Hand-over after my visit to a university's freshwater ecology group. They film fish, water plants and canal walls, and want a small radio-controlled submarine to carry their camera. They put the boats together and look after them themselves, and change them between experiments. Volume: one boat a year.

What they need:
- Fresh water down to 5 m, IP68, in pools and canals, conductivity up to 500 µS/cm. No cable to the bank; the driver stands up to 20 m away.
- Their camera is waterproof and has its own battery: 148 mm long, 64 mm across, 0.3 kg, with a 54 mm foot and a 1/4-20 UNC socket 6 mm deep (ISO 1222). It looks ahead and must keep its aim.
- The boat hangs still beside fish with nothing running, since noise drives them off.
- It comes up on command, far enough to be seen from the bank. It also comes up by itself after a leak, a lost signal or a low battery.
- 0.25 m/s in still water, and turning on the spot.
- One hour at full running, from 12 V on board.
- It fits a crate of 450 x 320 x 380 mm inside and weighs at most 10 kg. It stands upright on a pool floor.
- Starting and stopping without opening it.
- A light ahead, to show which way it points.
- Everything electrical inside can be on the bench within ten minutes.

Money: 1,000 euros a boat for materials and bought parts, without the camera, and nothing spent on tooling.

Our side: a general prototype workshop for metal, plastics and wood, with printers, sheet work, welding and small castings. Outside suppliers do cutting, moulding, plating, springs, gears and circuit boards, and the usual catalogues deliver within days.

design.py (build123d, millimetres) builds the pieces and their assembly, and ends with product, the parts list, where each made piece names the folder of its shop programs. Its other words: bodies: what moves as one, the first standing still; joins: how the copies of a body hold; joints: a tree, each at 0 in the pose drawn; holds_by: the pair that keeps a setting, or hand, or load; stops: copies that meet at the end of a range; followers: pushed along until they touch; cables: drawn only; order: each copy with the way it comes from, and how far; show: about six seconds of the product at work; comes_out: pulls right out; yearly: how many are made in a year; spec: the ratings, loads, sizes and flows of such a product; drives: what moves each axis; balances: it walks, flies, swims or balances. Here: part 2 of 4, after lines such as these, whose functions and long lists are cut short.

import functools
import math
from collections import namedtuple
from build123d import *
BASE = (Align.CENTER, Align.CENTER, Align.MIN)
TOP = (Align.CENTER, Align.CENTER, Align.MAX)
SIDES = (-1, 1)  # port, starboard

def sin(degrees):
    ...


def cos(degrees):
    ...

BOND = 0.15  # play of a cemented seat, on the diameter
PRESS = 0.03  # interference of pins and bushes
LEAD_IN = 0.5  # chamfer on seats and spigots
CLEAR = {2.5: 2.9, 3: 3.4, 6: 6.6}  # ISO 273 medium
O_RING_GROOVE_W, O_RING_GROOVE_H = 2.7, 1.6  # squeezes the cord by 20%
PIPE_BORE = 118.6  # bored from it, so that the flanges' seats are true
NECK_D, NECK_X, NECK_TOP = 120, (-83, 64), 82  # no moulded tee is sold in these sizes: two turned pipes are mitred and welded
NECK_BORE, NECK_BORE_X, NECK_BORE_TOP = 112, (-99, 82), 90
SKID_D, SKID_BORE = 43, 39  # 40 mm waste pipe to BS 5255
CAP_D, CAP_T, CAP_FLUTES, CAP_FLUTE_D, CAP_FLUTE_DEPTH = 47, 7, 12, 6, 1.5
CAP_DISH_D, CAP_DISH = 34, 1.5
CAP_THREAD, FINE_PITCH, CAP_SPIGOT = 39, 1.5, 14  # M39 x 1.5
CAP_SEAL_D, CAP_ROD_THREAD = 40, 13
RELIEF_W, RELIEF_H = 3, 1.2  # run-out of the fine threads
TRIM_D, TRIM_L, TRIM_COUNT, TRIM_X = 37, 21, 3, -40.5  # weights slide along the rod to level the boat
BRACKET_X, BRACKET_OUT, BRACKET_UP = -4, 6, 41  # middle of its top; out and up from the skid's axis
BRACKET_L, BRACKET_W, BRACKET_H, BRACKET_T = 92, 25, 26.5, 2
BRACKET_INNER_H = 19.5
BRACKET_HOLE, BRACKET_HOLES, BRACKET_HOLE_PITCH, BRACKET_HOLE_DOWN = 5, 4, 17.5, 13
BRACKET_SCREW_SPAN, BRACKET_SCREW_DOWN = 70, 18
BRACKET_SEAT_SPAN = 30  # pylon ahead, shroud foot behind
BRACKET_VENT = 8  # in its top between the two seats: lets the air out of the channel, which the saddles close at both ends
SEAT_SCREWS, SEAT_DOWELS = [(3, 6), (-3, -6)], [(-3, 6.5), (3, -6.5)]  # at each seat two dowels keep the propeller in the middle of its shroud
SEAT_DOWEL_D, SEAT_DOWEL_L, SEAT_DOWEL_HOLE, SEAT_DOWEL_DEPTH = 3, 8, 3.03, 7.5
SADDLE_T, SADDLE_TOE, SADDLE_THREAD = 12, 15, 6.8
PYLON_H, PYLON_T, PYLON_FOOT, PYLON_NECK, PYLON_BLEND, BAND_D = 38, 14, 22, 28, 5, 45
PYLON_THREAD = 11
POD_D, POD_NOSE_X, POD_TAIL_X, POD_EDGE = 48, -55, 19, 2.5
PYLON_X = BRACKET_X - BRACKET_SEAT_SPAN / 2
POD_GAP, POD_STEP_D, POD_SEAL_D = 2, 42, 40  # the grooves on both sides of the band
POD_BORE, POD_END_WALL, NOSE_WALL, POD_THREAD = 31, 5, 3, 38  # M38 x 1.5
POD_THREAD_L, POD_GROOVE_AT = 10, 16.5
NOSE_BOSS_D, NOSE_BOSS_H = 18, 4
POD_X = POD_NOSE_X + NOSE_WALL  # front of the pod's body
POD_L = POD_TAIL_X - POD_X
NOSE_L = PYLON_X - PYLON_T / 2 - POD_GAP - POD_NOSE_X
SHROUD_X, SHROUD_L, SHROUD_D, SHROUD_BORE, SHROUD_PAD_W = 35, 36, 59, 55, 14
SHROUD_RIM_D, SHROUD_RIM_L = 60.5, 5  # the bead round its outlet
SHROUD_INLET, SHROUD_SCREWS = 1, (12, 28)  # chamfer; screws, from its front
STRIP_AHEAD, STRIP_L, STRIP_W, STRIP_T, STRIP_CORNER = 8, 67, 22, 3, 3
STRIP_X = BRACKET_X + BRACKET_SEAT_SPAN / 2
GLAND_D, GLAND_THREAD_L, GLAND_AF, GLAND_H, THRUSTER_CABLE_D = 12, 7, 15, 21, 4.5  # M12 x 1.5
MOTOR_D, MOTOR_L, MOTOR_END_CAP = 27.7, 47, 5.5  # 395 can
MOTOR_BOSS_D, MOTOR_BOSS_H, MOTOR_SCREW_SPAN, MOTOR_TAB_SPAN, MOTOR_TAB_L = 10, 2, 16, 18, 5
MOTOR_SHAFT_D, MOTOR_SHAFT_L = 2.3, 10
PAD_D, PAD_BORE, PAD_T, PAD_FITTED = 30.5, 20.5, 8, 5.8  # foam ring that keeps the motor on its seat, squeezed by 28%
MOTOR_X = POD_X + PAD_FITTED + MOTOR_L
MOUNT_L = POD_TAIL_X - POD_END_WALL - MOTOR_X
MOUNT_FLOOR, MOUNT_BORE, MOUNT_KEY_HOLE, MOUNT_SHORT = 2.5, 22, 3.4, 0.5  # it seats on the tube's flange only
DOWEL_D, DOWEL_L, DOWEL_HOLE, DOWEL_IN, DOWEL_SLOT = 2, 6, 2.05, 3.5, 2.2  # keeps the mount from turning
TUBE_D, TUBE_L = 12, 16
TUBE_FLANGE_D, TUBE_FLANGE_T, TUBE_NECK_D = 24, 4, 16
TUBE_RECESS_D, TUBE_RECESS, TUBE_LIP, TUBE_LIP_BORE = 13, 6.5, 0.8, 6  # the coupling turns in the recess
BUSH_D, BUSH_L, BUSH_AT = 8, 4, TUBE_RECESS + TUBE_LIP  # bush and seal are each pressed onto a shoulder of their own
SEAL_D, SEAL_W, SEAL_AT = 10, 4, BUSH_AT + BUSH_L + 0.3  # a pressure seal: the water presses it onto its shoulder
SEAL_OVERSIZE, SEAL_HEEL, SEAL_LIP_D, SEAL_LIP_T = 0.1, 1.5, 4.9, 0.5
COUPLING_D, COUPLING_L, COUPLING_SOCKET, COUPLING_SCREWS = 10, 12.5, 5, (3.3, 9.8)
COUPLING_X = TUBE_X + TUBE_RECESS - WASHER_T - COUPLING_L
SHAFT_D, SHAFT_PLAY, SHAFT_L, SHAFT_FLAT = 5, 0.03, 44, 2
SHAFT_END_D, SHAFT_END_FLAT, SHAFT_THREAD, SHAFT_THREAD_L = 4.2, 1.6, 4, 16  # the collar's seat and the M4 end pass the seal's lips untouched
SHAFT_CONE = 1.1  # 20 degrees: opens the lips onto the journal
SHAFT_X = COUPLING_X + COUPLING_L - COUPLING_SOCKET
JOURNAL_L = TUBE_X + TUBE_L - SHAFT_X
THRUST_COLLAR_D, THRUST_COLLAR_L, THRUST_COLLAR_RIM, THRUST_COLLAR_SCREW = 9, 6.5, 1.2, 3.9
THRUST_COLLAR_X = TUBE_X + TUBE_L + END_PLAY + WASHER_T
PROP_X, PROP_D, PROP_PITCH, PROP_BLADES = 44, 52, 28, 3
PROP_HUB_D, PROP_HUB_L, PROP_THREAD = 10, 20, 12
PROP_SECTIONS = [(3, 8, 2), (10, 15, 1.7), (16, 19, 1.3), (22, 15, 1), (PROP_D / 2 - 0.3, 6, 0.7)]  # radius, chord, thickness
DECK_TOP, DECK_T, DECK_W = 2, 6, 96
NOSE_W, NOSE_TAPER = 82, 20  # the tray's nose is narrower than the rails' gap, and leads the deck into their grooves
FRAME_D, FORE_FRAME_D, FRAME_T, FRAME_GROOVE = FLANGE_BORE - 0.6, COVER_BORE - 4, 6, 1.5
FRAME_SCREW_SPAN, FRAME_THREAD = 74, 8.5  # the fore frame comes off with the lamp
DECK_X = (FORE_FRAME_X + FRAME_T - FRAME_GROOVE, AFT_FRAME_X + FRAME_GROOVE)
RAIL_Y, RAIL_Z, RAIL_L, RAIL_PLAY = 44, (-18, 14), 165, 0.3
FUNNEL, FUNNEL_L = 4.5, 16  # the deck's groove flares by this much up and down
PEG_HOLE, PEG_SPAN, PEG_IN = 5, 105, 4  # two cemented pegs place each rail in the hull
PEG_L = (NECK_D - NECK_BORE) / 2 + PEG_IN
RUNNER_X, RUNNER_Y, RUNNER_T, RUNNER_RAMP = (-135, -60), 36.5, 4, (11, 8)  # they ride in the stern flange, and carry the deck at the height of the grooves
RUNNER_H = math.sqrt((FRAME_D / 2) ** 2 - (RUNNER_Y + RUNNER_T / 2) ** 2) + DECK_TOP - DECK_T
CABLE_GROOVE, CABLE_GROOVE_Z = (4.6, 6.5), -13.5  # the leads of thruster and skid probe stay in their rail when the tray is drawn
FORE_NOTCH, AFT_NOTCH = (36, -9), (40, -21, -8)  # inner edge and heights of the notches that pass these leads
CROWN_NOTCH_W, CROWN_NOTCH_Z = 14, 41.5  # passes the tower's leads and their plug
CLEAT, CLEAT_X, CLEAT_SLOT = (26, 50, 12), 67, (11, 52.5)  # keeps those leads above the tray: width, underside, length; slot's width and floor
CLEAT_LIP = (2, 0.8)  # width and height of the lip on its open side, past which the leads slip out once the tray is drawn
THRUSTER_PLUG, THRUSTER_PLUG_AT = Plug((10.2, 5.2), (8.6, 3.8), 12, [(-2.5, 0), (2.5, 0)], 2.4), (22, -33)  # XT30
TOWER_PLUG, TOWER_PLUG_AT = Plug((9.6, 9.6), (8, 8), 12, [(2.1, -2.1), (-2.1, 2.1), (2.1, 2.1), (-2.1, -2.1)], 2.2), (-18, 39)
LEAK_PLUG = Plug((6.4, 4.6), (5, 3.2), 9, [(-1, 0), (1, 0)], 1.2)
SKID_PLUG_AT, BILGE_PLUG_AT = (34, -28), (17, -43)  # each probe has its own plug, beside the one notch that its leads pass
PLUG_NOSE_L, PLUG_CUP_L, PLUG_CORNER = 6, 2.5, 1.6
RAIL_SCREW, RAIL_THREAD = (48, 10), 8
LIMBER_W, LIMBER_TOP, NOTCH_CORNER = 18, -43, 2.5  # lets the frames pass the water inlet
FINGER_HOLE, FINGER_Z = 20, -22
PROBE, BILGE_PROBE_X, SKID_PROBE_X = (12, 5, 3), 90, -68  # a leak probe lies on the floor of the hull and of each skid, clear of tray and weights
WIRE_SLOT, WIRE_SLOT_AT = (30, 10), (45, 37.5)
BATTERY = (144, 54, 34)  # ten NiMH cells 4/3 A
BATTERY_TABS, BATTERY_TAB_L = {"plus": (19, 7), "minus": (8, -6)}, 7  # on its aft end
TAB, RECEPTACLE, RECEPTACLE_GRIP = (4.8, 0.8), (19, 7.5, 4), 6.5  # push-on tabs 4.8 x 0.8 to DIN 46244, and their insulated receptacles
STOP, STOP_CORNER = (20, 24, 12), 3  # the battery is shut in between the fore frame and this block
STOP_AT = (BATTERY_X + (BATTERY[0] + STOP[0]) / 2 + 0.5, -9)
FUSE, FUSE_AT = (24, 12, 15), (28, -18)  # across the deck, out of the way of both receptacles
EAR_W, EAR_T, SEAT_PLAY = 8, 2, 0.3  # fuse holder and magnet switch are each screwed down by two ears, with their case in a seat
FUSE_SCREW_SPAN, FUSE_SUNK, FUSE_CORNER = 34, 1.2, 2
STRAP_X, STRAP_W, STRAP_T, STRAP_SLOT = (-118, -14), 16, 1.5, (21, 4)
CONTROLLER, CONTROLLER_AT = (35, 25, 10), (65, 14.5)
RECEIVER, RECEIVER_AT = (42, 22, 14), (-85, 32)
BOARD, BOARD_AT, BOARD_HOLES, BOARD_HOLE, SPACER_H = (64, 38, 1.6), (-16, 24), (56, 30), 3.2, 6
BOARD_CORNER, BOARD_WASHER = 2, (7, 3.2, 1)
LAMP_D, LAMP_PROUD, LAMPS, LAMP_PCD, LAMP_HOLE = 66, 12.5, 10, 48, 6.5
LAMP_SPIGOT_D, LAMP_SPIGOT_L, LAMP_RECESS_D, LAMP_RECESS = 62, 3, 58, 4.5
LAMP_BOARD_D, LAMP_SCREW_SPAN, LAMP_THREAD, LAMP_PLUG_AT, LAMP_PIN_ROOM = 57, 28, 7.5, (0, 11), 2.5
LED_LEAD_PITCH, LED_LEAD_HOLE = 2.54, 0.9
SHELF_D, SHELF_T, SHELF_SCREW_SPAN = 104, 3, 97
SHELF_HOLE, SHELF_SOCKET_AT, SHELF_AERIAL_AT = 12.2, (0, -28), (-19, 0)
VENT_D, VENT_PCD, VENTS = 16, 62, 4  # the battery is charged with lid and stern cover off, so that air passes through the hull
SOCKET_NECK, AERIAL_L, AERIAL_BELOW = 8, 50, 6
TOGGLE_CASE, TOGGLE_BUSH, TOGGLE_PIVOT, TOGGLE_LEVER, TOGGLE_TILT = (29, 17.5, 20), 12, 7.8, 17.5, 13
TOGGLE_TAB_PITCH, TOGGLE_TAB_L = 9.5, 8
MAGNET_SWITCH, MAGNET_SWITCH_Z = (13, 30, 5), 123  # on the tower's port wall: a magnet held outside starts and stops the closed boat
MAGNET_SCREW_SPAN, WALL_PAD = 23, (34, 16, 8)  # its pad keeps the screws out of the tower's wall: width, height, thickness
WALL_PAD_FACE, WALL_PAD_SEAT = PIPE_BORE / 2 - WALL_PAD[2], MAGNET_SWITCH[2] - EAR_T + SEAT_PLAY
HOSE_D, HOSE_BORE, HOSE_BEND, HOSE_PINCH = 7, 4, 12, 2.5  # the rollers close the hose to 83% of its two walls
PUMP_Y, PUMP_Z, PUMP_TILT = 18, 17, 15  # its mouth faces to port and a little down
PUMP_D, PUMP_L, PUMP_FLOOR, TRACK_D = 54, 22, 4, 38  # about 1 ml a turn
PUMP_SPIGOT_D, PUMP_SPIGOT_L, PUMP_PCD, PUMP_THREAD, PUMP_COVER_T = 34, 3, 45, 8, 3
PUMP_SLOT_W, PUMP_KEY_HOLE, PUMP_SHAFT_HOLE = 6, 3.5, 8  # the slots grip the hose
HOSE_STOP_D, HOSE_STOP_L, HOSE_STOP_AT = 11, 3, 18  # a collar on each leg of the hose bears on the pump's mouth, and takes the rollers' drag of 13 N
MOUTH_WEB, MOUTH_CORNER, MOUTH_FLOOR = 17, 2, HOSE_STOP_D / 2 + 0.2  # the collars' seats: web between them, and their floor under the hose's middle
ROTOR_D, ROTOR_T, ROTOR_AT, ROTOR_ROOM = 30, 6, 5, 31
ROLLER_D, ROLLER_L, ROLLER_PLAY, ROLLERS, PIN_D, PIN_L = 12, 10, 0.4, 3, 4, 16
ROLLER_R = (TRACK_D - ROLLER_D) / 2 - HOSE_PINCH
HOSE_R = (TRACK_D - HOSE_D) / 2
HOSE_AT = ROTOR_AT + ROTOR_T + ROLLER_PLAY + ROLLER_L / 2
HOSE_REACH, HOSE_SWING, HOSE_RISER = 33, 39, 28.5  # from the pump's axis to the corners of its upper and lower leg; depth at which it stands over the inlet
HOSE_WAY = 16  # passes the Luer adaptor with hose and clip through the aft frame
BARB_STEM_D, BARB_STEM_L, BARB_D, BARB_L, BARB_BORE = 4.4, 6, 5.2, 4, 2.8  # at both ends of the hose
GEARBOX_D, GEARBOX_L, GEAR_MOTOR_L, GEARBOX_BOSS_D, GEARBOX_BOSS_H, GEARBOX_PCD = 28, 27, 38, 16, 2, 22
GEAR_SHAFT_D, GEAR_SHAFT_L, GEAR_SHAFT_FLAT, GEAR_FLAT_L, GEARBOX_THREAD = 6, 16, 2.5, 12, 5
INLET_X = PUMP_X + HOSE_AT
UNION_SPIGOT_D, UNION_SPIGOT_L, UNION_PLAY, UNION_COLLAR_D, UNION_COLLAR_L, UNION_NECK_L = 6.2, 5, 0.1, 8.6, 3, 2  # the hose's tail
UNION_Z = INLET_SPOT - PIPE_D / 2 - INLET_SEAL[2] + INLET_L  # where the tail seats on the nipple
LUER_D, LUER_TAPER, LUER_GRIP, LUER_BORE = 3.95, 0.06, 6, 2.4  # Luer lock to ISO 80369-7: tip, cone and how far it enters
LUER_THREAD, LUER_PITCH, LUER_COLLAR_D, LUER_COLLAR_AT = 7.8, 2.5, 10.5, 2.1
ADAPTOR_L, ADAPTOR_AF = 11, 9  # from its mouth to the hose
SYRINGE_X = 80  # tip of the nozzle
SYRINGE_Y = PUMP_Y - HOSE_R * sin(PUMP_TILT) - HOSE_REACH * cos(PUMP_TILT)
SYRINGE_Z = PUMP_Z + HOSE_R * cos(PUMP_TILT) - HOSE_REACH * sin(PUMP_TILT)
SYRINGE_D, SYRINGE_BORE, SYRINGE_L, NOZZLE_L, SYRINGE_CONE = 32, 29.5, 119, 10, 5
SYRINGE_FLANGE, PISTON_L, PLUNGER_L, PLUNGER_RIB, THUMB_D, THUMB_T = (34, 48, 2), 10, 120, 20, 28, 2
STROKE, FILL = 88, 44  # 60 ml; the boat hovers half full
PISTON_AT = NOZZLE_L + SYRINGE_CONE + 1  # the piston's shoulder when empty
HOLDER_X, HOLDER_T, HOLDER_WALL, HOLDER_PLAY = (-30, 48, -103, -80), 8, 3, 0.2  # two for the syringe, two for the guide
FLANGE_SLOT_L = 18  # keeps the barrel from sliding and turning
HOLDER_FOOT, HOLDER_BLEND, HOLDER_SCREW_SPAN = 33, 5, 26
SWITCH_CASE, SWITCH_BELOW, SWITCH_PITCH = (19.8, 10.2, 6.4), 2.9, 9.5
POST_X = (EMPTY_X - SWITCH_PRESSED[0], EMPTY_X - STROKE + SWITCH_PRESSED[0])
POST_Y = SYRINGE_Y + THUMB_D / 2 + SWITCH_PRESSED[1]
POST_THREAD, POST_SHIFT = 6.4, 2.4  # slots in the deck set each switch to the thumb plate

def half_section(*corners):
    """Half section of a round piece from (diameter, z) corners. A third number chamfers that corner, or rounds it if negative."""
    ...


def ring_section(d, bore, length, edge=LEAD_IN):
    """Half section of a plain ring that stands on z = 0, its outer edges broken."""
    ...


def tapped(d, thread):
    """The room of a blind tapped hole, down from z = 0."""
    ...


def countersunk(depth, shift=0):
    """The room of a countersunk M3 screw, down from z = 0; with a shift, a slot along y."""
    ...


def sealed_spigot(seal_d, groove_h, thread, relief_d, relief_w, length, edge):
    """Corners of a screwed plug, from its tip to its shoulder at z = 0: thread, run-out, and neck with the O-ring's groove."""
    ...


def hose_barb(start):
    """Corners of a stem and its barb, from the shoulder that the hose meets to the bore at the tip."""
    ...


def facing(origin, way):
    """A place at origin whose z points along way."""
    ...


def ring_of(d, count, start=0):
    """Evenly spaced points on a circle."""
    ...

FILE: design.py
def make_skid_cap():
    with BuildPart() as cap:
        revolve(half_section((0, -CAP_SPIGOT), *sealed_spigot(CAP_SEAL_D, O_RING_GROOVE_H, CAP_THREAD, CAP_THREAD - 2 * RELIEF_H, RELIEF_W, CAP_SPIGOT, RELIEF_H),
                             (CAP_D, 0, LEAD_IN), (CAP_D, CAP_T, -1.5), (CAP_DISH_D, CAP_T), (CAP_DISH_D, CAP_T - CAP_DISH), (0, CAP_T - CAP_DISH)), Axis.Z)
        with PolarLocations((CAP_D + CAP_FLUTE_D) / 2 - CAP_FLUTE_DEPTH, CAP_FLUTES):
            Cylinder(CAP_FLUTE_D / 2, CAP_T, align=BASE, mode=Mode.SUBTRACT)
        with Locations(facing((0, 0, -CAP_SPIGOT), (0, 0, -1))):
            add(tapped(6, CAP_ROD_THREAD), mode=Mode.SUBTRACT)
    return cap.part


def make_trim_weight():
    with BuildPart() as weight:
        revolve(ring_section(TRIM_D, CLEAR[6], TRIM_L, 1), Axis.Z)
    return weight.part


# ================================================================ thrusters
def make_saddle():
    inside = BRACKET_W / 2 - BRACKET_T
    outer, inner, top = BRACKET_OUT + inside, BRACKET_OUT - inside + 0.2, BRACKET_UP - BRACKET_T
    with BuildPart() as saddle:
        with BuildSketch() as outline:
            Polygon((inner, SADDLE_TOE), (outer, SADDLE_TOE), (outer, top), (inner, top), align=None)
            chamfer(outline.vertices().group_by(Axis.Y)[-1], 1)
            Circle((SKID_D + BOND) / 2, mode=Mode.SUBTRACT)
        extrude(amount=SADDLE_T / 2, both=True)
        with Locations(facing((outer, BRACKET_UP - BRACKET_SCREW_DOWN, 0), (1, 0, 0))):
            add(tapped(3, SADDLE_THREAD), mode=Mode.SUBTRACT)
    return saddle.part


def make_bracket():
    half = BRACKET_W / 2
    with BuildPart() as bracket:
        with BuildSketch(Plane.YZ):
            Polygon((-half, 0), (-half, -BRACKET_INNER_H), (BRACKET_T - half, -BRACKET_INNER_H), (BRACKET_T - half, -BRACKET_T),
                    (half - BRACKET_T, -BRACKET_T), (half - BRACKET_T, -BRACKET_H), (half, -BRACKET_H), (half, 0), align=None)
        extrude(amount=BRACKET_L / 2, both=True)
        for holes, d in ((SEAT_SCREWS, CLEAR[3]), (SEAT_DOWELS, SEAT_DOWEL_D - PRESS)):
            with GridLocations(BRACKET_SEAT_SPAN, 0, 2, 1), Locations(*holes):
                Hole(d / 2, BRACKET_T)
        Hole(BRACKET_VENT / 2, BRACKET_T)
        with BuildSketch(Plane.XZ.offset(-half)):
            with Locations((0, -BRACKET_HOLE_DOWN)), GridLocations(BRACKET_HOLE_PITCH, 0, BRACKET_HOLES, 1):
                Circle(BRACKET_HOLE / 2)
            with Locations((0, -BRACKET_SCREW_DOWN)), GridLocations(BRACKET_SCREW_SPAN, 0, 2, 1):
                Circle(CLEAR[3] / 2)
        extrude(amount=BRACKET_T, mode=Mode.SUBTRACT)
    return bracket.part


def make_pylon():
    with BuildPart() as pylon:
        with BuildSketch() as outline:
            Circle(BAND_D / 2)
            Polygon((-PYLON_FOOT / 2, -PYLON_H), (PYLON_FOOT / 2, -PYLON_H), (PYLON_NECK / 2, -BAND_D / 4), (-PYLON_NECK / 2, -BAND_D / 4), align=None)
            fillet([v for v in outline.vertices() if -PYLON_H < v.Y < -BAND_D / 4], PYLON_BLEND)
            Circle(POD_SEAL_D / 2, mode=Mode.SUBTRACT)
        extrude(amount=PYLON_T / 2, both=True)
        with Locations(*[facing((y, -PYLON_H, x), (0, -1, 0)) for x, y in SEAT_SCREWS]):
            add(tapped(3, PYLON_THREAD), mode=Mode.SUBTRACT)
        with Locations(*[facing((y, -PYLON_H, x), (0, -1, 0)) for x, y in SEAT_DOWELS]):
            Hole(SEAT_DOWEL_HOLE / 2, SEAT_DOWEL_DEPTH)
    return pylon.part


def make_shroud_foot():
    with BuildPart() as strip:
        with BuildSketch():
            with Locations((STRIP_L / 2 - STRIP_AHEAD, 0)):
                RectangleRounded(STRIP_L, STRIP_W, STRIP_CORNER)
            with Locations(*SEAT_SCREWS, *[(SHROUD_X - STRIP_X + at, 0) for at in SHROUD_SCREWS]):
                Circle(CLEAR[3] / 2, mode=Mode.SUBTRACT)
            with Locations(*SEAT_DOWELS):
                Circle(SEAT_DOWEL_HOLE / 2, mode=Mode.SUBTRACT)
        extrude(amount=STRIP_T)
    return strip.part


def make_shroud():
    drop, r = PYLON_H - STRIP_T, SHROUD_D / 2
    swing = math.degrees(math.atan2(SHROUD_PAD_W / 2, drop) + math.acos(r / math.hypot(SHROUD_PAD_W / 2, drop)))
    left, right = [(side * r * sin(swing), -r * cos(swing)) for side in SIDES]
    with BuildPart() as shroud:
        with BuildSketch():
            with BuildLine():
                ThreePointArc(right, (0, r), left)
                Polyline(left, (-SHROUD_PAD_W / 2, -drop), (SHROUD_PAD_W / 2, -drop), right)
            make_face()
        extrude(amount=SHROUD_L)
        with Locations((0, 0, SHROUD_L)):
            Cylinder(SHROUD_RIM_D / 2, SHROUD_RIM_L, align=TOP)
        revolve(half_section((0, 0), (SHROUD_BORE + 2 * SHROUD_INLET, 0), (SHROUD_BORE, SHROUD_INLET), (SHROUD_BORE, SHROUD_L), (0, SHROUD_L)), Axis.Z, mode=Mode.SUBTRACT)
        with Locations(*[facing((0, -drop, at), (0, -1, 0)) for at in SHROUD_SCREWS]):
            Hole(3 / 2, SHROUD_PAD_W)
    return shroud.part


def make_pod_body():
    waist, groove, relief = POD_SEAL_D - BOND, POD_SEAL_D - 2 * O_RING_GROOVE_H, POD_THREAD - 2 * RELIEF_H
    step, floor = PYLON_X + PYLON_T / 2 - POD_X, POD_L - POD_END_WALL
    with BuildPart() as body:
        revolve(half_section((POD_BORE, 0, LEAD_IN), (POD_THREAD, 0, RELIEF_H), (POD_THREAD, POD_THREAD_L), (relief, POD_THREAD_L), (relief, POD_THREAD_L + RELIEF_W),
                             (waist, POD_THREAD_L + RELIEF_W, LEAD_IN), (waist, POD_GROOVE_AT), (groove, POD_GROOVE_AT), (groove, POD_GROOVE_AT + O_RING_GROOVE_W),
                             (waist, POD_GROOVE_AT + O_RING_GROOVE_W), (waist, step), (POD_STEP_D, step), (POD_STEP_D, step + POD_GAP), (POD_D, step + POD_GAP, LEAD_IN),
                             (POD_D, POD_L, -POD_EDGE), (TUBE_NECK_D + BOND, POD_L), (TUBE_NECK_D + BOND, floor, LEAD_IN), (POD_BORE, floor)), Axis.Z)
    return body.part


def make_pod_nose():
    relief, land = NOSE_WALL + RELIEF_W, NOSE_WALL + POD_THREAD_L + 2
    with BuildPart() as nose:
        revolve(half_section((GLAND_D, -NOSE_BOSS_H), (NOSE_BOSS_D, -NOSE_BOSS_H, LEAD_IN), (NOSE_BOSS_D, 0), (POD_D, 0, -1.5), (POD_D, NOSE_L, LEAD_IN),
                             (POD_SEAL_D, NOSE_L, 0.8), (POD_SEAL_D, land), (POD_THREAD, land), (POD_THREAD, relief), (POD_THREAD + 0.6, relief),
                             (POD_THREAD + 0.6, NOSE_WALL), (GLAND_D, NOSE_WALL)), Axis.Z)
    return nose.part


def make_motor_mount():
    """Slips onto the shaft tube's flange, and leads the motor's heat through the tube into the water."""
    outside, seat, rim = POD_BORE - 0.2, MOUNT_L - TUBE_FLANGE_T, MOUNT_L - MOUNT_SHORT
    with BuildPart() as mount:
        revolve(half_section((MOTOR_BOSS_D + 0.1, 0), (outside, 0, LEAD_IN), (outside, rim, LEAD_IN), (TUBE_FLANGE_D + 0.06, rim, LEAD_IN), (TUBE_FLANGE_D + 0.06, seat),
                             (MOUNT_BORE, seat), (MOUNT_BORE, MOUNT_FLOOR), (MOTOR_BOSS_D + 0.1, MOUNT_FLOOR)), Axis.Z)
        with GridLocations(MOTOR_SCREW_SPAN, 0, 2, 1):
            Cylinder(CLEAR[2.5] / 2, MOUNT_FLOOR, align=BASE, mode=Mode.SUBTRACT)
        with Locations(facing((0, 0, COUPLING_X - MOTOR_X + COUPLING_SCREWS[0]), (0, 1, 0))):
            Cylinder(MOUNT_KEY_HOLE / 2, POD_BORE, align=BASE, mode=Mode.SUBTRACT)  # for the key of the coupling's screw
        with Locations((0, 0, seat + MOUNT_SHORT)):
            Box(POD_D, DOWEL_SLOT, TUBE_FLANGE_T, align=BASE, mode=Mode.SUBTRACT)
    return mount.part


def make_shaft_tube():
    neck, bush = TUBE_FLANGE_T + POD_END_WALL, BUSH_D - PRESS
    with BuildPart() as tube:
        revolve(half_section((TUBE_RECESS_D, 0, LEAD_IN), (TUBE_FLANGE_D, 0, LEAD_IN), (TUBE_FLANGE_D, TUBE_FLANGE_T, 0.3), (TUBE_NECK_D, TUBE_FLANGE_T), (TUBE_NECK_D, neck, 0.3),
                             (TUBE_D, neck), (TUBE_D, TUBE_L), (SEAL_D, TUBE_L, 0.3), (SEAL_D, SEAL_AT), (bush, SEAL_AT, 0.3), (bush, BUSH_AT), (TUBE_LIP_BORE, BUSH_AT),
                             (TUBE_LIP_BORE, TUBE_RECESS), (TUBE_RECESS_D, TUBE_RECESS)), Axis.Z)
        with Locations(facing((TUBE_FLANGE_D / 2, 0, TUBE_FLANGE_T / 2), (1, 0, 0))):
            Hole(DOWEL_HOLE / 2, DOWEL_IN)
    return tube.part


def make_motor_pad():
    with BuildPart() as pad:
        with BuildSketch():
            Circle(PAD_D / 2)
            Circle(PAD_BORE / 2, mode=Mode.SUBTRACT)
        extrude(amount=PAD_T)
    return pad.part


COLLAR_FLAT_AT = THRUST_COLLAR_X + THRUST_COLLAR_SCREW - SHAFT_X
SHAFT_FLATS = [(0, COUPLING_SOCKET - 0.5, SHAFT_FLAT), (COLLAR_FLAT_AT - 2, COLLAR_FLAT_AT + 2, SHAFT_END_FLAT)]  # start, end, height


def make_propeller_shaft():
    journal, seat, plain = SHAFT_D - SHAFT_PLAY, SHAFT_END_D - SHAFT_PLAY, SHAFT_L - SHAFT_THREAD_L - 2
    with BuildPart() as shaft:
        revolve(half_section((0, 0), (journal, 0, 0.3), (journal, JOURNAL_L), (seat, JOURNAL_L + SHAFT_CONE), (seat, plain), (SHAFT_THREAD, plain + 0.3),
                             (SHAFT_THREAD, SHAFT_L, LEAD_IN), (0, SHAFT_L)), Axis.Z)
        for start, end, flat in SHAFT_FLATS:
            with Locations((0, flat + SHAFT_D / 2, start)):
                Box(SHAFT_D, SHAFT_D, end - start, align=BASE, mode=Mode.SUBTRACT)
    return shaft.part


def make_coupling():
    floor, small = COUPLING_L - COUPLING_SOCKET, MOTOR_SHAFT_D + 0.03
    with BuildPart() as coupling:
        revolve(half_section((small, 0), (COUPLING_D, 0, 0.3), (COUPLING_D, COUPLING_L, 0.3), (SHAFT_D, COUPLING_L, 0.3), (SHAFT_D, floor), (small, floor)), Axis.Z)
        with Locations(*[facing((0, 0, at), (0, 1, 0)) for at in COUPLING_SCREWS]):
            Cylinder(3 / 2, COUPLING_D, align=BASE, mode=Mode.SUBTRACT)
    return coupling.part


def make_thrust_collar():
    with BuildPart() as collar:
        revolve(half_section((SHAFT_END_D, 0, 0.6), (TUBE_D, 0, 0.2), (TUBE_D, THRUST_COLLAR_RIM, 0.2), (THRUST_COLLAR_D, THRUST_COLLAR_RIM),
                             (THRUST_COLLAR_D, THRUST_COLLAR_L, 0.3), (SHAFT_END_D, THRUST_COLLAR_L, 0.3)), Axis.Z)
        with Locations(facing((0, 0, THRUST_COLLAR_SCREW), (0, 1, 0))):
            Cylinder(3 / 2, TUBE_D, align=BASE, mode=Mode.SUBTRACT)
    return collar.part


@functools.cache
def make_starboard_propeller():
    """Three twisted blades, right-handed, on a hub with an M4 insert."""
    with BuildPart() as blade:
        for radius, chord, thick in PROP_SECTIONS:
            with BuildSketch(Plane.YZ.offset(radius) * Location((0, PROP_HUB_L * 0.35), math.degrees(math.atan(PROP_PITCH / (2 * math.pi * radius))))):
                Ellipse(chord / 2, thick / 2)
        loft()
    with BuildPart() as propeller:
        revolve(half_section((0, 0), (PROP_HUB_D, 0, 1), (PROP_HUB_D, PROP_HUB_L * 0.7), (PROP_HUB_D * 0.4, PROP_HUB_L, -1.5), (0, PROP_HUB_L)), Axis.Z)
        with PolarLocations(0, PROP_BLADES, 90):
            add(blade.part)
        Cylinder(SHAFT_THREAD / 2, PROP_THREAD, align=BASE, mode=Mode.SUBTRACT)
    return propeller.part


def make_port_propeller():
    with BuildPart() as propeller:
        add(mirror(make_starboard_propeller(), Plane.YZ, mode=Mode.PRIVATE))
    return propeller.part


def make_thruster_motor():
    can = MOTOR_L - MOTOR_END_CAP
    with BuildPart() as motor:
        revolve(half_section((0, -MOTOR_L - MOTOR_TAB_L / 2), (MOTOR_BOSS_D, -MOTOR_L - MOTOR_TAB_L / 2), (MOTOR_BOSS_D, -MOTOR_L), (MOTOR_D - 1, -MOTOR_L), (MOTOR_D - 1, -can),
                             (MOTOR_D, -can), (MOTOR_D, 0, -0.9), (MOTOR_BOSS_D, 0), (MOTOR_BOSS_D, MOTOR_BOSS_H), (MOTOR_SHAFT_D + 0.04, MOTOR_BOSS_H),
                             (MOTOR_SHAFT_D + 0.04, -can), (0, -can)), Axis.Z)
        with Locations((0, 0, -MOTOR_L)), GridLocations(MOTOR_TAB_SPAN, 0, 2, 1):
            Box(0.4, 2.8, MOTOR_TAB_L, align=TOP)
        with GridLocations(MOTOR_SCREW_SPAN, 0, 2, 1):
            Cylinder(2.5 / 2, 3.5, align=TOP, mode=Mode.SUBTRACT)
    return motor.part


def make_thruster_motor_shaft():
    with BuildPart() as shaft:
        revolve(half_section((0, MOTOR_END_CAP - MOTOR_L + 0.1), (MOTOR_SHAFT_D, MOTOR_END_CAP - MOTOR_L + 0.1), (MOTOR_SHAFT_D, MOTOR_SHAFT_L, 0.2), (0, MOTOR_SHAFT_L)), Axis.Z)
    return shaft.part


def make_shaft_bush():
    with BuildPart() as bush:
        revolve(ring_section(BUSH_D, SHAFT_D, BUSH_L, 0.2), Axis.Z)
    return bush.part


def make_shaft_seal():
    """A cup of filled PTFE, open to the water, which presses its lip shut; the spring in the cup is left out"""
    outside, heel, lip = SEAL_D + SEAL_OVERSIZE, SHAFT_D + 0.2, SEAL_LIP_D + 2 * SEAL_LIP_T
    with BuildPart() as seal:
        revolve(half_section((heel, 0, 0.3), (outside, 0, 0.3), (outside, SEAL_W), (SEAL_D - 4 * SEAL_LIP_T, SEAL_W), (SEAL_D - 4 * SEAL_LIP_T, SEAL_HEEL), (heel + 2 * SEAL_LIP_T, SEAL_HEEL),
                             (lip, SEAL_W - 0.3), (SEAL_LIP_D, SEAL_W - 0.3), (SEAL_LIP_D, SEAL_W - 1.2), (heel, SEAL_HEEL)), Axis.Z)
    return seal.part


def make_cable_gland():
    ring, hexagon, nut = 1, 5, (7, 15)
    with BuildPart() as gland:
        with BuildSketch():
            RegularPolygon(GLAND_AF / 2, 6, major_radius=False)
        extrude(amount=GLAND_H)
        revolve(half_section((0, 0), (GLAND_AF - 0.2, 0), (GLAND_AF - 0.2, ring), (GLAND_AF * 1.14, ring), (GLAND_AF * 1.14, hexagon, 0.7), (GLAND_D, hexagon), (GLAND_D, nut[0]),
                             (GLAND_AF * 1.14, nut[0], 0.7), (GLAND_AF * 1.14, nut[1] - 1), (GLAND_AF - 0.4, nut[1]), (GLAND_AF - 0.4, GLAND_H, -3.5), (0, GLAND_H)), Axis.Z, mode=Mode.INTERSECT)
        Cylinder(GLAND_D / 2, GLAND_THREAD_L, align=TOP)
        revolve(half_section((0, -GLAND_THREAD_L), (7.8, -GLAND_THREAD_L), (7.8, nut[0]), (THRUSTER_CABLE_D, nut[1]), (THRUSTER_CABLE_D, GLAND_H), (0, GLAND_H)), Axis.Z, mode=Mode.SUBTRACT)
    return gland.part


# ================================================================ tray
DECK_MID = DECK_TOP - DECK_T / 2
GROOVE_DEPTH = DECK_W / 2 - RAIL_Y + RAIL_PLAY
HOLDER_SCREWS = [(x, SYRINGE_Y + side * HOLDER_SCREW_SPAN / 2) for x in HOLDER_X for side in SIDES]
POST_SCREWS = [(x + side * SWITCH_PITCH / 2, POST_Y) for x in POST_X for side in SIDES]
BOARD_SCREWS = [(BOARD_AT[0] + i * BOARD_HOLES[0] / 2, BOARD_AT[1] + k * BOARD_HOLES[1] / 2) for i in SIDES for k in SIDES]
FUSE_SCREWS = [(FUSE_AT[0], FUSE_AT[1] + side * FUSE_SCREW_SPAN / 2) for side in SIDES]
FRAME_SCREWS = [side * FRAME_SCREW_SPAN / 2 for side in SIDES]
PUMP_SCREWS = [(PUMP_Y + y, PUMP_Z + z) for y, z in ring_of(PUMP_PCD, 2, PUMP_TILT)]


def deck_groove():
    """The groove along a rail, with a funnel at each end: (along, up)."""
    half, end = (DECK_T + RAIL_PLAY) / 2, RAIL_L / 2
    upper = [(-end, half + FUNNEL), (FUNNEL_L - end, half), (end - FUNNEL_L, half), (end, half + FUNNEL)]
    return [(along, DECK_MID - up) for along, up in upper] + [(along, DECK_MID + up) for along, up in reversed(upper)]

def make_rail():
    """Its two ends are alike, so that one rail fits either side."""
    with BuildPart() as rail:
        with BuildSketch():
            with Locations((-RAIL_Y, 0)):
                Circle((NECK_BORE - BOND) / 2)
            Polygon((0, RAIL_Z[0]), (RAIL_Y, RAIL_Z[0]), (RAIL_Y, RAIL_Z[1]), (0, RAIL_Z[1]), align=None, mode=Mode.INTERSECT)
            with Locations((0, CABLE_GROOVE_Z)):
                Rectangle(2 * CABLE_GROOVE[1], CABLE_GROOVE[0], mode=Mode.SUBTRACT)
        extrude(amount=RAIL_L / 2, both=True)
        with BuildSketch(Plane.ZY):
            Polygon(*deck_groove(), align=None)
        extrude(amount=GROOVE_DEPTH, both=True, mode=Mode.SUBTRACT)
        with Locations(*[facing((RAIL_SCREW[0] - RAIL_Y, RAIL_SCREW[1], end * RAIL_L / 2), (0, 0, end)) for end in SIDES]):
            add(tapped(3, RAIL_THREAD), mode=Mode.SUBTRACT)
        with Locations(*[facing((NECK_D / 2 - PEG_L - RAIL_Y, 0, end * PEG_SPAN / 2), (1, 0, 0)) for end in SIDES]):
            Cylinder(PEG_HOLE / 2, PEG_L, align=BASE, mode=Mode.SUBTRACT)
    return rail.part


def make_rail_peg():
    with BuildPart() as peg:
        revolve(half_section((0, 0), (PEG_HOLE - BOND, 0, LEAD_IN), (PEG_HOLE - BOND, PEG_L), (0, PEG_L)), Axis.Z)
    return peg.part


def make_cable_cleat():
    (wide, underside, thick), (slot_w, slot_floor), (lip_w, lip_h) = CLEAT, CLEAT_SLOT, CLEAT_LIP
    with BuildPart() as cleat:
        with BuildSketch():
            Circle((NECK_BORE - BOND) / 2)
            with Locations((0, underside)):
                Rectangle(wide, wide, align=(Align.CENTER, Align.MIN), mode=Mode.INTERSECT)
            with Locations((0, slot_floor)):
                Rectangle(slot_w, slot_w, align=(Align.CENTER, Align.MIN), mode=Mode.SUBTRACT)
            with Locations((slot_w / 2, slot_floor + lip_h), (slot_w / 2 + lip_w, underside)):  # open to starboard
                Rectangle(wide, wide, align=(Align.MIN, Align.MIN), mode=Mode.SUBTRACT)
        extrude(amount=thick / 2, both=True)
    return cleat.part


def make_runner():
    """Hangs from the deck's underside, at z = 0, with a ramp at each end."""
    (nose, tail), (run, rise) = RUNNER_X, RUNNER_RAMP
    with BuildPart() as runner:
        with BuildSketch(Plane.XZ):
            Polygon((nose, FRAME_GROOVE), (nose, rise - RUNNER_H), (nose + run, -RUNNER_H), (tail - run, -RUNNER_H), (tail, rise - RUNNER_H), (tail, FRAME_GROOVE), align=None)
        extrude(amount=RUNNER_T / 2, both=True)
    return runner.part


def make_battery_stop():
    with BuildPart() as stop:
        with BuildSketch():
            RectangleRounded(*STOP[:2], STOP_CORNER)
        extrude(amount=-STOP[2])
    return stop.part


def make_deck():
    with BuildPart() as deck:
        with BuildSketch() as outline:
            edge = [(DECK_X[0], NOSE_W / 2), (DECK_X[0] + NOSE_TAPER, DECK_W / 2), (DECK_X[1], DECK_W / 2)]
            Polygon(*[(x, -y) for x, y in edge], *reversed(edge), align=None)
            fillet(outline.vertices().group_by(Axis.X)[-1], 3)
            with Locations(*[(x, side * (BATTERY[1] + STRAP_SLOT[1]) / 2) for x in STRAP_X for side in SIDES]):
                SlotOverall(*STRAP_SLOT, mode=Mode.SUBTRACT)
            with Locations((SYRINGE_X - SYRINGE_L - SYRINGE_FLANGE[2] / 2, SYRINGE_Y)):
                SlotOverall(FLANGE_SLOT_L, SYRINGE_FLANGE[2] + 0.4, rotation=90, mode=Mode.SUBTRACT)  # holds the syringe by its flange
            with Locations(WIRE_SLOT_AT):
                SlotOverall(*WIRE_SLOT, mode=Mode.SUBTRACT)
            with Locations(*BOARD_SCREWS, *FUSE_SCREWS):
                Circle(3 / 2, mode=Mode.SUBTRACT)
        extrude(amount=-DECK_T)
        with BuildSketch(Plane.XY.offset(-DECK_T)):  # seats of the runners, the battery's stop and the fuse holder
            with Locations((sum(RUNNER_X) / 2, 0)), GridLocations(0, 2 * RUNNER_Y, 1, 2):
                RectangleRounded(RUNNER_X[1] - RUNNER_X[0] + 2 * PLUG_CORNER + BOND, RUNNER_T + BOND, PLUG_CORNER)
            with Locations(STOP_AT):
                RectangleRounded(STOP[0] + BOND, STOP[1] + BOND, STOP_CORNER)
            with Locations(FUSE_AT):
                RectangleRounded(FUSE[1] + SEAT_PLAY, FUSE[0] + SEAT_PLAY, FUSE_CORNER)
        extrude(amount=FRAME_GROOVE, mode=Mode.SUBTRACT)
        for screws, shift in ((HOLDER_SCREWS, 0), (POST_SCREWS, POST_SHIFT)):
            with Locations(*[Location((x, y, -DECK_T), (180, 0, 0)) for x, y in screws]):
                add(countersunk(DECK_T, shift), mode=Mode.SUBTRACT)
        with Locations(*[facing((DECK_X[0], y, -DECK_T / 2), (-1, 0, 0)) for y in FRAME_SCREWS]):
            add(tapped(3, FRAME_THREAD), mode=Mode.SUBTRACT)
    return deck.part


def frame_outline(d):
    """A round frame with a limber notch at the bottom."""
    with BuildSketch() as outline:
        Circle(d / 2)
        with Locations((0, LIMBER_TOP - LIMBER_W / 2)):
            RectangleRounded(LIMBER_W, LIMBER_W, NOTCH_CORNER, mode=Mode.SUBTRACT)
    return outline.sketch


def side_notches(inner, low, high):
    """A notch in each side of a frame."""
    with BuildSketch() as notches, Locations((0, (low + high) / 2)), GridLocations(2 * inner + FRAME_D / 2, 0, 2, 1):
        RectangleRounded(FRAME_D / 2, high - low, NOTCH_CORNER)
    return notches.sketch


def make_fore_frame():
    with BuildPart() as frame:
        extrude(frame_outline(FORE_FRAME_D), FRAME_T)
        with BuildSketch():
            Circle((LAMP_SPIGOT_D + BOND) / 2)
            add(side_notches(NOSE_W / 2, -FRAME_D / 2, FRAME_D / 2))  # passes between the rails
            add(side_notches(FORE_NOTCH[0], -FRAME_D / 2, FORE_NOTCH[1]))
            with Locations(*[(y, DECK_MID) for y in FRAME_SCREWS]):
                Circle(CLEAR[3] / 2)
        extrude(amount=FRAME_T, mode=Mode.SUBTRACT)
        with Locations((0, DECK_MID, FRAME_T)):
            Box(FRAME_D, DECK_T + BOND, FRAME_GROOVE, align=TOP, mode=Mode.SUBTRACT)
    return frame.part


LEAK_SEATS = [*[(side * SKID_PLUG_AT[0], SKID_PLUG_AT[1]) for side in SIDES], BILGE_PLUG_AT]
SOCKET_SEATS = [*[(THRUSTER_PLUG, (side * THRUSTER_PLUG_AT[0], THRUSTER_PLUG_AT[1])) for side in SIDES], (TOWER_PLUG, TOWER_PLUG_AT), *[(LEAK_PLUG, at) for at in LEAK_SEATS]]


def make_aft_frame():
    with BuildPart() as frame:
        extrude(frame_outline(FRAME_D), FRAME_T)
        with BuildSketch():
            with Locations((PUMP_Y, PUMP_Z)):
                Circle((PUMP_SPIGOT_D + BOND) / 2)
            with Locations((SYRINGE_Y, SYRINGE_Z)):
                Circle(HOSE_WAY / 2)
            with Locations((0, FINGER_Z)):
                Circle(FINGER_HOLE / 2)
            add(side_notches(*AFT_NOTCH))
            with Locations((0, CROWN_NOTCH_Z + CROWN_NOTCH_W)):
                RectangleRounded(CROWN_NOTCH_W, 2 * CROWN_NOTCH_W, NOTCH_CORNER)
            for plug, at in SOCKET_SEATS:
                with Locations(at):
                    RectangleRounded(plug.body[0] + BOND, plug.body[1] + BOND, PLUG_CORNER)
            with Locations(*PUMP_SCREWS, *[(side * RAIL_SCREW[0], RAIL_SCREW[1]) for side in SIDES]):
                Circle(CLEAR[3] / 2)
        extrude(amount=FRAME_T, mode=Mode.SUBTRACT)
        with Locations((0, DECK_MID, 0)):
            Box(FRAME_D, DECK_T + BOND, FRAME_GROOVE, align=BASE, mode=Mode.SUBTRACT)
    return frame.part


def plug_nose(kind, tight=0):
    """The keyed part of a socket that enters its plug."""
    with BuildSketch() as nose:
        Rectangle(kind.nose[0], kind.nose[1] - tight)
        chamfer(nose.vertices().group_by(Axis.X)[0], 1)
    return nose.sketch


def panel_socket(kind):
    with BuildPart() as socket:
        with BuildSketch():
            RectangleRounded(*kind.body, PLUG_CORNER)
        extrude(amount=-FRAME_T)
        extrude(plug_nose(kind), PLUG_NOSE_L)
        with Locations((0, 0, -FRAME_T)), Locations(*kind.pins):
            Cylinder(kind.pin_d / 2, PLUG_CUP_L, align=TOP)
    return socket.part


def cable_plug(kind):
    with BuildPart() as plug:
        with BuildSketch():
            RectangleRounded(*kind.body, PLUG_CORNER)
        extrude(amount=kind.length)
        extrude(plug_nose(kind, PRESS), PLUG_NOSE_L, mode=Mode.SUBTRACT)
        with Locations((0, 0, kind.length)), Locations(*kind.pins):
            Cylinder(kind.pin_d / 2, PLUG_CUP_L, align=BASE)
    return plug.part


def make_thruster_socket():
    return panel_socket(THRUSTER_PLUG)


def make_thruster_plug():
    return cable_plug(THRUSTER_PLUG)


def make_tower_socket():
    return panel_socket(TOWER_PLUG)


def make_tower_plug():
    return cable_plug(TOWER_PLUG)


def make_leak_socket():
    return panel_socket(LEAK_PLUG)


def make_leak_plug():
    return cable_plug(LEAK_PLUG)


def make_leak_probe():
    """A wick between its two contacts draws the first water up from the floor."""
    with BuildPart() as probe:
        Box(*PROBE, align=BASE)
        chamfer(probe.edges().filter_by(Axis.X).group_by(Axis.Z)[-1], LEAD_IN)
    return probe.part


def make_lamp_disc():
    floor = LAMP_RECESS - LAMP_SPIGOT_L
    with BuildPart() as disc:
        revolve(half_section((0, floor), (LAMP_RECESS_D, floor), (LAMP_RECESS_D, -LAMP_SPIGOT_L), (LAMP_SPIGOT_D, -LAMP_SPIGOT_L, LEAD_IN), (LAMP_SPIGOT_D, 0),
                             (LAMP_D, 0), (LAMP_D, LAMP_PROUD, -2), (0, LAMP_PROUD)), Axis.Z)
        with Locations((0, 0, floor)), PolarLocations(LAMP_PCD / 2, LAMPS, 90):
            Cylinder(LAMP_HOLE / 2, LAMP_PROUD, align=BASE, mode=Mode.SUBTRACT)
        with Locations((*LAMP_PLUG_AT, floor)):
            Cylinder(LAMP_HOLE / 2, LAMP_PIN_ROOM, align=BASE, mode=Mode.SUBTRACT)  # for the plug's pins
        with Locations(*[facing((side * LAMP_SCREW_SPAN / 2, 0, floor), (0, 0, -1)) for side in SIDES]):
            add(tapped(3, LAMP_THREAD), mode=Mode.SUBTRACT)
    return disc.part


def make_lamp_board():
    with BuildPart() as board:
        with BuildSketch():
            Circle(LAMP_BOARD_D / 2)
            with GridLocations(LAMP_SCREW_SPAN, 0, 2, 1):
                Circle(BOARD_HOLE / 2, mode=Mode.SUBTRACT)
            with PolarLocations(LAMP_PCD / 2, LAMPS, 90), GridLocations(0, LED_LEAD_PITCH, 1, 2):
                Circle(LED_LEAD_HOLE / 2, mode=Mode.SUBTRACT)
        extrude(amount=BOARD[2])
    return board.part


def make_led():
    with BuildPart() as led:
        revolve(half_section((0, 0), (5.8, 0), (5.8, 1), (5, 1), (5, 8.6, -2.45), (0, 8.6)), Axis.Z)
        with GridLocations(LED_LEAD_PITCH, 0, 2, 1):
            Box(0.5, 0.5, 4, align=TOP)
    return led.part


def make_ballast_board():
    with BuildPart() as board:
        with BuildSketch():
            RectangleRounded(*BOARD[:2], BOARD_CORNER)
            with GridLocations(*BOARD_HOLES, 2, 2):
                Circle(BOARD_HOLE / 2, mode=Mode.SUBTRACT)
        extrude(amount=BOARD[2])
    return board.part


def make_spacer():
    with BuildPart() as spacer:
        Cylinder(3, SPACER_H, align=BASE)
        Hole(BOARD_HOLE / 2)
    return spacer.part


def make_battery():
    with BuildPart() as battery:
        Box(*BATTERY)
        fillet(battery.edges().filter_by(Axis.X), 8)
        with Locations(*[((BATTERY[0] + BATTERY_TAB_L) / 2, y, z) for y, z in BATTERY_TABS.values()]):
            Box(BATTERY_TAB_L, *TAB)
    return battery.part


def make_battery_receptacle():
    """Its mouth lies at x = 0."""
    from_mouth = (Align.MIN, Align.CENTER, Align.CENTER)
    with BuildPart() as receptacle:
        Box(*RECEPTACLE, align=from_mouth)
        fillet(receptacle.edges().filter_by(Axis.X), 1)
        Box(RECEPTACLE_GRIP, TAB[0], TAB[1] - PRESS, align=from_mouth, mode=Mode.SUBTRACT)
    return receptacle.part


def make_battery_strap():
    wide, high = BATTERY[1], BATTERY[2] + DECK_T
    with BuildPart() as strap:
        with BuildSketch():
            RectangleRounded(wide + 2 * STRAP_T, high + 2 * STRAP_T, 1 + STRAP_T)
            RectangleRounded(wide, high, 1, mode=Mode.SUBTRACT)
        extrude(amount=STRAP_W / 2, both=True)
    return strap.part


def make_speed_controller():
    with BuildPart() as controller:
        Box(*CONTROLLER, align=BASE)
        fillet(controller.edges().filter_by(Axis.Z), 2)
        with Locations((0, 0, CONTROLLER[2])), GridLocations(0, 4, 1, 5):
            Box(CONTROLLER[0] - 10, 2, 2, align=TOP, mode=Mode.SUBTRACT)  # cooling ribs
    return controller.part


def make_receiver():
    with BuildPart() as receiver:
        Box(*RECEIVER, align=BASE)
        fillet(receiver.edges().filter_by(Axis.Z), 2)
        with Locations((RECEIVER[0] / 2 - 7, 0, RECEIVER[2])), GridLocations(0, 4, 1, 4):
            Box(8, 2.8, 1, align=TOP, mode=Mode.SUBTRACT)  # four three-pin sockets at 2.54 mm
    return receiver.part


def make_switch_shelf():
    with BuildPart() as shelf:
        with BuildSketch():
            Circle(SHELF_D / 2)
            Circle(SHELF_HOLE / 2, mode=Mode.SUBTRACT)
            with PolarLocations(VENT_PCD / 2, VENTS, 45):
                Circle(VENT_D / 2, mode=Mode.SUBTRACT)
            with Locations(SHELF_SOCKET_AT):
                Circle(SOCKET_NECK / 2 + 0.1, mode=Mode.SUBTRACT)
            with Locations(SHELF_AERIAL_AT):
                Circle(CLEAR[3] / 2, mode=Mode.SUBTRACT)
            with PolarLocations(SHELF_SCREW_SPAN / 2, 2):
                Circle(CLEAR[3] / 2, mode=Mode.SUBTRACT)
        extrude(amount=SHELF_T)
    return shelf.part


def make_main_switch():
    with BuildPart() as switch:
        Box(*TOGGLE_CASE, align=TOP)
        Cylinder(SHELF_HOLE / 2 - 0.1, TOGGLE_BUSH, align=BASE)
        with Locations((0, 0, TOGGLE_PIVOT - 4.8)):
            Cylinder(4.37, TOGGLE_BUSH, align=BASE, mode=Mode.SUBTRACT)
        with Locations((0, 0, -TOGGLE_CASE[2])), GridLocations(TOGGLE_TAB_PITCH, 0, 3, 1):
            Box(0.8, 6.3, TOGGLE_TAB_L, align=TOP)
    return switch.part


def make_main_switch_lever():
    reach = TOGGLE_BUSH - TOGGLE_PIVOT + TOGGLE_LEVER - 3
    with BuildPart() as lever:
        with Locations(Location((0, 0, TOGGLE_PIVOT), (0, -TOGGLE_TILT, 0))):
            Sphere(4.32)
            Cone(2, 3, reach, align=BASE)
            with Locations((0, 0, reach)):
                Sphere(3)
    return lever.part


def ears(span):
    """Two ears along x, each with a hole for an M3 screw."""
    with BuildSketch() as outline:
        SlotCenterToCenter(span, EAR_W)
        with GridLocations(span, 0, 2, 1):
            Circle(CLEAR[3] / 2, mode=Mode.SUBTRACT)
    return outline.sketch


def make_magnet_switch():
    """Its ears bear at z = 0, and its three leads leave the end at +y."""
    with BuildPart() as switch:
        with Locations((0, 0, EAR_T)):
            Box(*MAGNET_SWITCH, align=TOP)
        fillet(switch.edges().filter_by(Axis.Y).group_by(Axis.Z)[0], 2)
        extrude(ears(MAGNET_SCREW_SPAN), EAR_T)
    return switch.part


def make_wall_pad():
    """The origin is on the tower's axis; y points to the wall."""
    wide, high, thick = WALL_PAD
    with BuildPart() as pad:
        with BuildSketch():
            Circle((PIPE_BORE - BOND) / 2)
            with Locations((0, WALL_PAD_FACE)):
                Rectangle(wide, thick, align=(Align.CENTER, Align.MIN), mode=Mode.INTERSECT)
                Rectangle(MAGNET_SWITCH[0] + SEAT_PLAY, 2 * WALL_PAD_SEAT, mode=Mode.SUBTRACT)
        extrude(amount=high / 2, both=True)
        with Locations(*[facing((side * MAGNET_SCREW_SPAN / 2, WALL_PAD_FACE, 0), (0, -1, 0)) for side in SIDES]):
            Hole(3 / 2, thick)
    return pad.part


def make_fuse_holder():
    """Its ears bear at z = 0."""
    long, wide, high = FUSE
    with BuildPart() as holder:
        with Locations((0, 0, -FUSE_SUNK)):
            Box(long, wide, FUSE_SUNK + high - 3, align=BASE)
        fillet(holder.edges().filter_by(Axis.Z), FUSE_CORNER)
        extrude(ears(FUSE_SCREW_SPAN), EAR_T)
        Box(11, 3.8, high, align=BASE)  # the blade fuse's grip
    return holder.part


def make_charging_socket():
    with BuildPart() as socket:
        revolve(half_section((0, -9), (6.5, -9), (6.5, -8), (SOCKET_NECK, -8), (SOCKET_NECK, 0), (10, 0), (10, 2), (5.7, 2), (5.7, -7), (2.1, -7), (2.1, 1), (0, 1)), Axis.Z)
        with Locations((0, 0, -9)), GridLocations(4.5, 0, 2, 1):
            Box(0.4, 2.2, 4, align=TOP)
    return socket.part


# ================================================================ ballast pump and syringe
def collar_seats():
    """The two steps in the pump's mouth, on the level of their floor."""
    with BuildSketch(Plane.XY.offset(HOSE_AT - MOUTH_FLOOR)) as seats, Locations((HOSE_STOP_AT + TRACK_D / 4, 0)), GridLocations(0, MOUTH_WEB + TRACK_D / 2, 1, 2):
        RectangleRounded(TRACK_D / 2, TRACK_D / 2, MOUTH_CORNER)
    return seats.sketch


def make_pump_body():
    ledge, bore = ROTOR_AT + ROTOR_T, GEARBOX_D + 0.4
    with BuildPart() as body:
        revolve(half_section((bore, 0), (bore, -PUMP_SPIGOT_L, LEAD_IN), (PUMP_SPIGOT_D, -PUMP_SPIGOT_L, LEAD_IN), (PUMP_SPIGOT_D, 0), (PUMP_D, 0, LEAD_IN), (PUMP_D, PUMP_L, LEAD_IN),
                             (TRACK_D, PUMP_L, LEAD_IN), (TRACK_D, ledge), (ROTOR_ROOM, ledge), (ROTOR_ROOM, PUMP_FLOOR), (PUMP_SHAFT_HOLE, PUMP_FLOOR),
                             (PUMP_SHAFT_HOLE, GEARBOX_BOSS_H + 0.2), (GEARBOX_BOSS_D + 0.1, GEARBOX_BOSS_H + 0.2), (GEARBOX_BOSS_D + 0.1, 0)), Axis.Z)
        with Locations((PUMP_D / 2, 0, PUMP_L)), GridLocations(0, 2 * HOSE_R, 1, 2):
            Box(PUMP_D, PUMP_SLOT_W, PUMP_L - HOSE_AT + HOSE_D / 2, align=TOP, mode=Mode.SUBTRACT)
        extrude(collar_seats(), PUMP_L, mode=Mode.SUBTRACT)
        with Locations((0, 0, PUMP_FLOOR)), PolarLocations(GEARBOX_PCD / 2, 4, 45):
            add(countersunk(PUMP_FLOOR), mode=Mode.SUBTRACT)
        with Locations(*[(x, y, PUMP_L) for x, y in ring_of(PUMP_PCD, 3)], *[facing((x, y, 0), (0, 0, -1)) for x, y in ring_of(PUMP_PCD, 2)]):
            add(tapped(3, PUMP_THREAD), mode=Mode.SUBTRACT)
        with Locations(facing((0, -PUMP_D / 2, ROTOR_AT + ROTOR_T / 2), (0, -1, 0))):
            Hole(PUMP_KEY_HOLE / 2, PUMP_D / 4)  # for the key of the rotor's screw
    return body.part


def make_pump_cover():
    with BuildPart() as cover:
        with BuildSketch():
            Circle(PUMP_D / 2)
            with PolarLocations(PUMP_PCD / 2, 3):
                Circle(CLEAR[3] / 2, mode=Mode.SUBTRACT)
        extrude(amount=PUMP_COVER_T)
    return cover.part


ROLLER_AXES = ring_of(2 * ROLLER_R, ROLLERS, 60)


def make_pump_rotor():
    with BuildPart() as rotor:
        revolve(half_section((GEAR_SHAFT_D + 0.03, 0, 0.3), (ROTOR_D, 0, LEAD_IN), (ROTOR_D, ROTOR_T, LEAD_IN), (GEAR_SHAFT_D + 0.03, ROTOR_T)), Axis.Z)
        with Locations(*ROLLER_AXES):
            Hole((PIN_D - PRESS) / 2)
        with Locations(facing((0, 0, ROTOR_T / 2), (1, 0, 0))):
            Cylinder(3 / 2, ROTOR_D, align=BASE, mode=Mode.SUBTRACT)
    return rotor.part


def make_pump_roller():
    with BuildPart() as roller:
        revolve(ring_section(ROLLER_D, PIN_D + 0.1, ROLLER_L), Axis.Z)
    return roller.part


def make_pump_motor():
    end = -GEARBOX_L - GEAR_MOTOR_L
    with BuildPart() as motor:
        revolve(half_section((0, end - 2), (9, end - 2), (9, end), (MOTOR_D, end, -0.8), (MOTOR_D, -GEARBOX_L), (GEARBOX_D, -GEARBOX_L), (GEARBOX_D, 0, 0.4), (GEARBOX_BOSS_D, 0),
                             (GEARBOX_BOSS_D, GEARBOX_BOSS_H), (GEAR_SHAFT_D + 0.06, GEARBOX_BOSS_H), (GEAR_SHAFT_D + 0.06, -GEAR_FLAT_L), (0, -GEAR_FLAT_L)), Axis.Z)
        with PolarLocations(GEARBOX_PCD / 2, 4, 45):
            Cylinder(3 / 2, GEARBOX_THREAD, align=TOP, mode=Mode.SUBTRACT)
        with Locations((0, 0, end)), GridLocations(MOTOR_TAB_SPAN, 0, 2, 1):
            Box(0.5, 2.5, MOTOR_TAB_L, align=TOP)
    return motor.part


def make_pump_motor_shaft():
    with BuildPart() as shaft:
        revolve(half_section((0, 0.1 - GEAR_FLAT_L), (GEAR_SHAFT_D, 0.1 - GEAR_FLAT_L), (GEAR_SHAFT_D, GEAR_SHAFT_L, 0.4), (0, GEAR_SHAFT_L)), Axis.Z)
        with Locations((GEAR_SHAFT_FLAT + GEAR_SHAFT_D / 2, 0, GEAR_SHAFT_L)):
            Box(GEAR_SHAFT_D, GEAR_SHAFT_D, GEAR_FLAT_L, align=TOP, mode=Mode.SUBTRACT)
    return shaft.part


def make_ballast_hose():
    """From the Luer adaptor, round the pump's track and down to its tail; the origin is on the hull's axis, over the inlet."""
    centre = Vector(0, PUMP_Y, PUMP_Z)
    out, up = Vector(0, -cos(PUMP_TILT), -sin(PUMP_TILT)), Vector(0, -sin(PUMP_TILT), cos(PUMP_TILT))
    upper, lower = centre + up * HOSE_R, centre - up * HOSE_R
    adaptor = Vector(SYRINGE_X - LUER_GRIP + ADAPTOR_L - INLET_X, SYRINGE_Y, SYRINGE_Z)
    tail = Vector(0, 0, UNION_Z + UNION_COLLAR_L + UNION_NECK_L)
    with BuildPart() as hose:
        with BuildLine() as path:
            FilletPolyline(adaptor, upper + out * HOSE_REACH, upper, radius=HOSE_BEND)
            ThreePointArc(upper, centre - out * HOSE_R, lower)
            FilletPolyline(lower, lower + out * HOSE_SWING, (0, 0, -HOSE_RISER), tail, radius=HOSE_BEND)
        with BuildSketch(Plane(adaptor, z_dir=(1, 0, 0))):
            Circle(HOSE_D / 2)
            Circle(HOSE_BORE / 2, mode=Mode.SUBTRACT)
        sweep(path=path.wire())
        with BuildSketch(*[Plane(leg + out * HOSE_STOP_AT, z_dir=out) for leg in (upper, lower)]):
            Circle(HOSE_STOP_D / 2)
            Circle((HOSE_D + HOSE_BORE) / 4, mode=Mode.SUBTRACT)
        extrude(amount=HOSE_STOP_L)
    return hose.part


def make_luer_adaptor():
    """Its mouth lies at z = 0; half a turn draws its cone onto the syringe's nozzle."""
    mouth, floor, hub = LUER_D + LUER_TAPER * LUER_GRIP, LUER_GRIP + 2, LUER_GRIP + 0.5
    with BuildPart() as adaptor:
        revolve(half_section((mouth, 0), (LUER_THREAD, 0, LEAD_IN), (LUER_THREAD, ADAPTOR_L), *hose_barb(ADAPTOR_L), (BARB_BORE, floor), (mouth - LUER_TAPER * floor, floor)), Axis.Z)
        with BuildSketch(Plane.XY.offset(hub)):
            RegularPolygon(ADAPTOR_AF / 2, 6, major_radius=False)
            Circle(mouth / 2, mode=Mode.SUBTRACT)
        extrude(amount=ADAPTOR_L - hub)
    return adaptor.part


def make_hose_clip():
    with BuildPart() as clip:
        with BuildSketch():
            Circle(HOSE_D / 2 + 0.5)
            with Locations((HOSE_D / 2 + 1.5, 0)), GridLocations(0, 3, 1, 2):
                Rectangle(4.5, 0.6)  # ears
            Circle(HOSE_D / 2 - 0.1, mode=Mode.SUBTRACT)
        extrude(amount=2.5, both=True)
    return clip.part


def make_syringe_barrel():
    root, shoulder, bead = NOZZLE_L - 0.5, NOZZLE_L + SYRINGE_CONE, PISTON_AT + PISTON_L + STROKE
    with BuildPart() as barrel:
        with BuildSketch(Plane.XY.offset(SYRINGE_L)):
            Ellipse(SYRINGE_FLANGE[0] / 2, SYRINGE_FLANGE[1] / 2)
            Circle(SYRINGE_BORE / 2, mode=Mode.SUBTRACT)
        extrude(amount=SYRINGE_FLANGE[2])
        revolve(half_section((LUER_BORE, 0), (LUER_D, 0), (LUER_D + LUER_TAPER * root, root), (LUER_THREAD, root), (LUER_THREAD, LUER_COLLAR_AT), (LUER_COLLAR_D, LUER_COLLAR_AT),
                             (LUER_COLLAR_D, NOZZLE_L + 1), (SYRINGE_D, shoulder), (SYRINGE_D, SYRINGE_L), (SYRINGE_BORE, SYRINGE_L), (SYRINGE_BORE - 2, bead + 1),
                             (SYRINGE_BORE - 2, bead), (SYRINGE_BORE, bead), (SYRINGE_BORE, PISTON_AT), (LUER_BORE, PISTON_AT - SYRINGE_CONE)), Axis.Z)
    return barrel.part
